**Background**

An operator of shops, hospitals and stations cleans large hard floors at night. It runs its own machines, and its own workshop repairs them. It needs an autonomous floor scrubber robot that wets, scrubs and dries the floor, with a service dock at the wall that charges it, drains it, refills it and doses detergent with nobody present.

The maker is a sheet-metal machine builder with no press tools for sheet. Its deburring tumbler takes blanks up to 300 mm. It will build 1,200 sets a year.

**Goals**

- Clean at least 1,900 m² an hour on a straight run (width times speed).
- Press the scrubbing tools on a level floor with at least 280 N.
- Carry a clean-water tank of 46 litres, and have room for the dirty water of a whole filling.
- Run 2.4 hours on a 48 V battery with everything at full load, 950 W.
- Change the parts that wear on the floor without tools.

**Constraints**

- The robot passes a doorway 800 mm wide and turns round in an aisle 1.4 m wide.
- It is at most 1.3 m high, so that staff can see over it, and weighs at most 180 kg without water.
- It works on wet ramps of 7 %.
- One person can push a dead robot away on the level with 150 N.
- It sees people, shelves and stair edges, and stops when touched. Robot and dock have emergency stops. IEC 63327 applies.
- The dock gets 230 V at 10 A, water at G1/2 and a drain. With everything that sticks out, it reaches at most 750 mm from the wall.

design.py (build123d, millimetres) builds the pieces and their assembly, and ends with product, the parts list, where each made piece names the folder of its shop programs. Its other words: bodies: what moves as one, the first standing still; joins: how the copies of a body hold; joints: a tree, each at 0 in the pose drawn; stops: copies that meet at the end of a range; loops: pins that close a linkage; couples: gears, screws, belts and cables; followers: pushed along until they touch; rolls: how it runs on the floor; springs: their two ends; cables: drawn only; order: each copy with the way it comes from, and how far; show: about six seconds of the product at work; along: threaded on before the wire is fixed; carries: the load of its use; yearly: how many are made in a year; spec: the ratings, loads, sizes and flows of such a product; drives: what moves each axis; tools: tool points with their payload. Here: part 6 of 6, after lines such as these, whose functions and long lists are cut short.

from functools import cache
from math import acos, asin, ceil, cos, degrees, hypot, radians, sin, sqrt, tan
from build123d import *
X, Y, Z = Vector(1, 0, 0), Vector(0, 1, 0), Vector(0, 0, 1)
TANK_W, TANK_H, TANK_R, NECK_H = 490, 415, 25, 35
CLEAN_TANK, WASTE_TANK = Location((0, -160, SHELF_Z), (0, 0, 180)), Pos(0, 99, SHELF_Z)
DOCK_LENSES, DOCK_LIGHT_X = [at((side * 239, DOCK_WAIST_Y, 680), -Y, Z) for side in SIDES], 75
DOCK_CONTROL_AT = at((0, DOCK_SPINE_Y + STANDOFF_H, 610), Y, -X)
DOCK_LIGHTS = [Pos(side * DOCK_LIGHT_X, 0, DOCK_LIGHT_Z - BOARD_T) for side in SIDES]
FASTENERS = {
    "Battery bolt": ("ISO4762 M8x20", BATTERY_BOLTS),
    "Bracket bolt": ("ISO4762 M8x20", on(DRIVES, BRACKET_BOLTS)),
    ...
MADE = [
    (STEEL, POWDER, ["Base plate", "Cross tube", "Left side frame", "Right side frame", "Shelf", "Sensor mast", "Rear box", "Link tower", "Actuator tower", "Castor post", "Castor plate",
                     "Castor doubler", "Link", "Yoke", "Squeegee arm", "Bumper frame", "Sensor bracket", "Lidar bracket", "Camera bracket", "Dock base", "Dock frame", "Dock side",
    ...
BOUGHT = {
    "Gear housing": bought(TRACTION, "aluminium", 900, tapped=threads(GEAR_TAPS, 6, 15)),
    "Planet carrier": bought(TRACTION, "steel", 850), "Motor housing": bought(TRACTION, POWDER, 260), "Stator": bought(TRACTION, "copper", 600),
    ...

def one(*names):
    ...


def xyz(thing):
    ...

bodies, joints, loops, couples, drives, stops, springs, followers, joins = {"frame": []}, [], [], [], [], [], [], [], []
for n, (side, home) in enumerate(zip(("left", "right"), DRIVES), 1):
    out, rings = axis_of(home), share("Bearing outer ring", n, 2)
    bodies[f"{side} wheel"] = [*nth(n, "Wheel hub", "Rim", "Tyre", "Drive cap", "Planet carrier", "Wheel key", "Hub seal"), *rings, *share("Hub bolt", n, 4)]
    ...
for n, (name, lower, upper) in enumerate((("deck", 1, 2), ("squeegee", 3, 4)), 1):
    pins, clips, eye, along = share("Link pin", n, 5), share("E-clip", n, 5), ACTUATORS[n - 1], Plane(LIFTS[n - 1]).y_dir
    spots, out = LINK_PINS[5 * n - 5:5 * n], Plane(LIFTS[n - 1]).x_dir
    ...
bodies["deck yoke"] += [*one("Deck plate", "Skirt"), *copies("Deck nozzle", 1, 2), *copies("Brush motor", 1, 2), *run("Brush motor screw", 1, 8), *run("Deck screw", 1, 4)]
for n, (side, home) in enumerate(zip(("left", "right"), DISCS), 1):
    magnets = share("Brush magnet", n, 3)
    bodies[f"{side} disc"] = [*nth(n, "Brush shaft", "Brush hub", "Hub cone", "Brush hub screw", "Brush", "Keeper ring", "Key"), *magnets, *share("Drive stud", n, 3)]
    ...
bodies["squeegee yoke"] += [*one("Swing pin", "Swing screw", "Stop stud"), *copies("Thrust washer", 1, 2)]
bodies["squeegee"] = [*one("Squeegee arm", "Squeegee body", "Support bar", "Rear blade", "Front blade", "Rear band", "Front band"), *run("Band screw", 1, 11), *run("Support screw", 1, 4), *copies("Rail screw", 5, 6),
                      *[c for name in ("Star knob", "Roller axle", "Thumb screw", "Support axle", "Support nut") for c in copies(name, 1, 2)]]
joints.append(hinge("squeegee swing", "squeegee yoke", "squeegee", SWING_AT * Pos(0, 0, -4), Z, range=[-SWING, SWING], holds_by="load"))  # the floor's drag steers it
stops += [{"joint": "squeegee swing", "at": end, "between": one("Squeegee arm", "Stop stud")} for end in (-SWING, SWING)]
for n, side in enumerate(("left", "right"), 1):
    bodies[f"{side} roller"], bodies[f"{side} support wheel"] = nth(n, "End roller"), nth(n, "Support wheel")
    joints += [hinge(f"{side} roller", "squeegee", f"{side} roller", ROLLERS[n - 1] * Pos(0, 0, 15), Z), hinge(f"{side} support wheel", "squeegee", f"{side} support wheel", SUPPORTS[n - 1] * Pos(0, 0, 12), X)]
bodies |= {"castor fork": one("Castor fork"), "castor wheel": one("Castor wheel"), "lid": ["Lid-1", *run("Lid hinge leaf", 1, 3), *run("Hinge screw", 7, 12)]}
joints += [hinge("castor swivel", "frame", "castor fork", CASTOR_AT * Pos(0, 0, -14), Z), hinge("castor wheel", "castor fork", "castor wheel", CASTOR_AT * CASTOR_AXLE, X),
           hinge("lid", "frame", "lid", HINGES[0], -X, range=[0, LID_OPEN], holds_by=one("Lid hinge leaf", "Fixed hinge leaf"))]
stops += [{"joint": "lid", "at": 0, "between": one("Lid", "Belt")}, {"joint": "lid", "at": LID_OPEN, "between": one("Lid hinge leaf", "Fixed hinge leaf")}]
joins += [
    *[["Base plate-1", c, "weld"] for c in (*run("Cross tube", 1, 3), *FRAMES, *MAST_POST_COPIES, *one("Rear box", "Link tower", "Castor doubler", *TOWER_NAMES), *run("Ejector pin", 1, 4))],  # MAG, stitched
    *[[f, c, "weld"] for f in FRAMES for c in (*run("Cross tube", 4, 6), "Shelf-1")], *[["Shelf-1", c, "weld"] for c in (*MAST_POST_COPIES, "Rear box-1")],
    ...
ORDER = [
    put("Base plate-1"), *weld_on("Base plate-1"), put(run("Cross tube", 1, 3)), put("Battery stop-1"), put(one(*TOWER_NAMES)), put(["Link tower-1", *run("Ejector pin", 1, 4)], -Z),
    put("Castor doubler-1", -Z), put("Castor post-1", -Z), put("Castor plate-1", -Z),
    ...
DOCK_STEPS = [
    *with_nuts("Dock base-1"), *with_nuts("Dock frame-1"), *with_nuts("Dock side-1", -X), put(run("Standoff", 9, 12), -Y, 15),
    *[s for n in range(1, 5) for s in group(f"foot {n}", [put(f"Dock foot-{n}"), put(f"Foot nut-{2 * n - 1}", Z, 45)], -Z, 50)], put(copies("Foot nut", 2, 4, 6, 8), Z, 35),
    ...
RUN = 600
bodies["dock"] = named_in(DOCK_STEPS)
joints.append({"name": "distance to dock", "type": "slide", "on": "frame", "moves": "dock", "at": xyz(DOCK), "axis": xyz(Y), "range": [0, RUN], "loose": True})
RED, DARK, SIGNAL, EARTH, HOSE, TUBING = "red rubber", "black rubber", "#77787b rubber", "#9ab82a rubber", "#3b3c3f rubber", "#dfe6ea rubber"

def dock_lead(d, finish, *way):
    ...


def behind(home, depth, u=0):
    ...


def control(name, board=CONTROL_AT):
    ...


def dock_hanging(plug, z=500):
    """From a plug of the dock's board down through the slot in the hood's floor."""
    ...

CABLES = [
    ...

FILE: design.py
    *[dock_lead(3, DARK, *dock_hanging(control(plug, DOCK_CONTROL_AT), z), (lens.position.X / 2, 85, z), (lens.position.X, 85, z), (lens.position.X, 85, (lens * board).position.Z), behind(lens * board, 0))
      for (plug, z), (lens, board) in zip((("lights", 512), ("spray pump", 506), ("beacon", 512), ("spray valve", 506)), [(lens, board) for lens in DOCK_LENSES for board in DOCK_LIGHTS])],  # lights
]

product = {
    "name": "Autonomous floor scrubber with service dock",
    "yearly": 1200,
    "pieces": {**{name: {"folder": name.lower().replace(" ", "_"), "material": material, "finish": finish} for material, finish, names in MADE for name in names},
               **BOUGHT, **{name: {"bought": size, "finish": "blackened steel" if name in ("Door screw", "Contact plate screw", "Nose screw", "Dock trim screw", "Collector screw", "Plinth screw") else "stainless steel"} for name, (size, _) in FASTENERS.items()}},
    "bodies": bodies, "joins": joins, "joints": joints, "loops": loops, "couples": couples, "stops": stops, "springs": springs, "followers": followers, "drives": drives, "cables": CABLES,
    "rolls": {"along": xyz(-Y), "wheels": [["left wheel", "Tyre-1"], ["right wheel", "Tyre-2"], ["castor wheel", "Castor wheel-1"]]},
    "tools": [{"on": "Clean tank-1", "at": xyz(CLEAN_TANK * Pos(0, 0, TANK_H / 2)), "payload_kg": 46}],
    "order": [*ORDER, *DOCK_STEPS],
    "carries": [{"on": one("Shelf"), "newtons": 900}],  # both tanks full
    "show": [{"move": {"deck lift": 30, "squeegee lift": 32}, "seconds": 1},
             {"move": {"roll": RUN, "distance to dock": RUN, "left disc": -1440, "right disc": 1440, "squeegee swing": 10}, "seconds": 2.5, "steady": True},
             {"move": {"deck lift": 0, "squeegee lift": 0, "squeegee swing": 0}, "seconds": 1},
             {"move": {"lid": 75}, "seconds": 1.2}, {"move": {"lid": 0}, "seconds": 0.8}],
    # The battery gives 2760 of its 3072 Wh. Brushes, blower and wheels at full load draw 950 W, for 2.9 h when it is new and 2.4 h when it has lost 17 %.
    "spec": {"grams": 189000, "volts": 48, "watts": 950, "run_hours": 2.4},
}
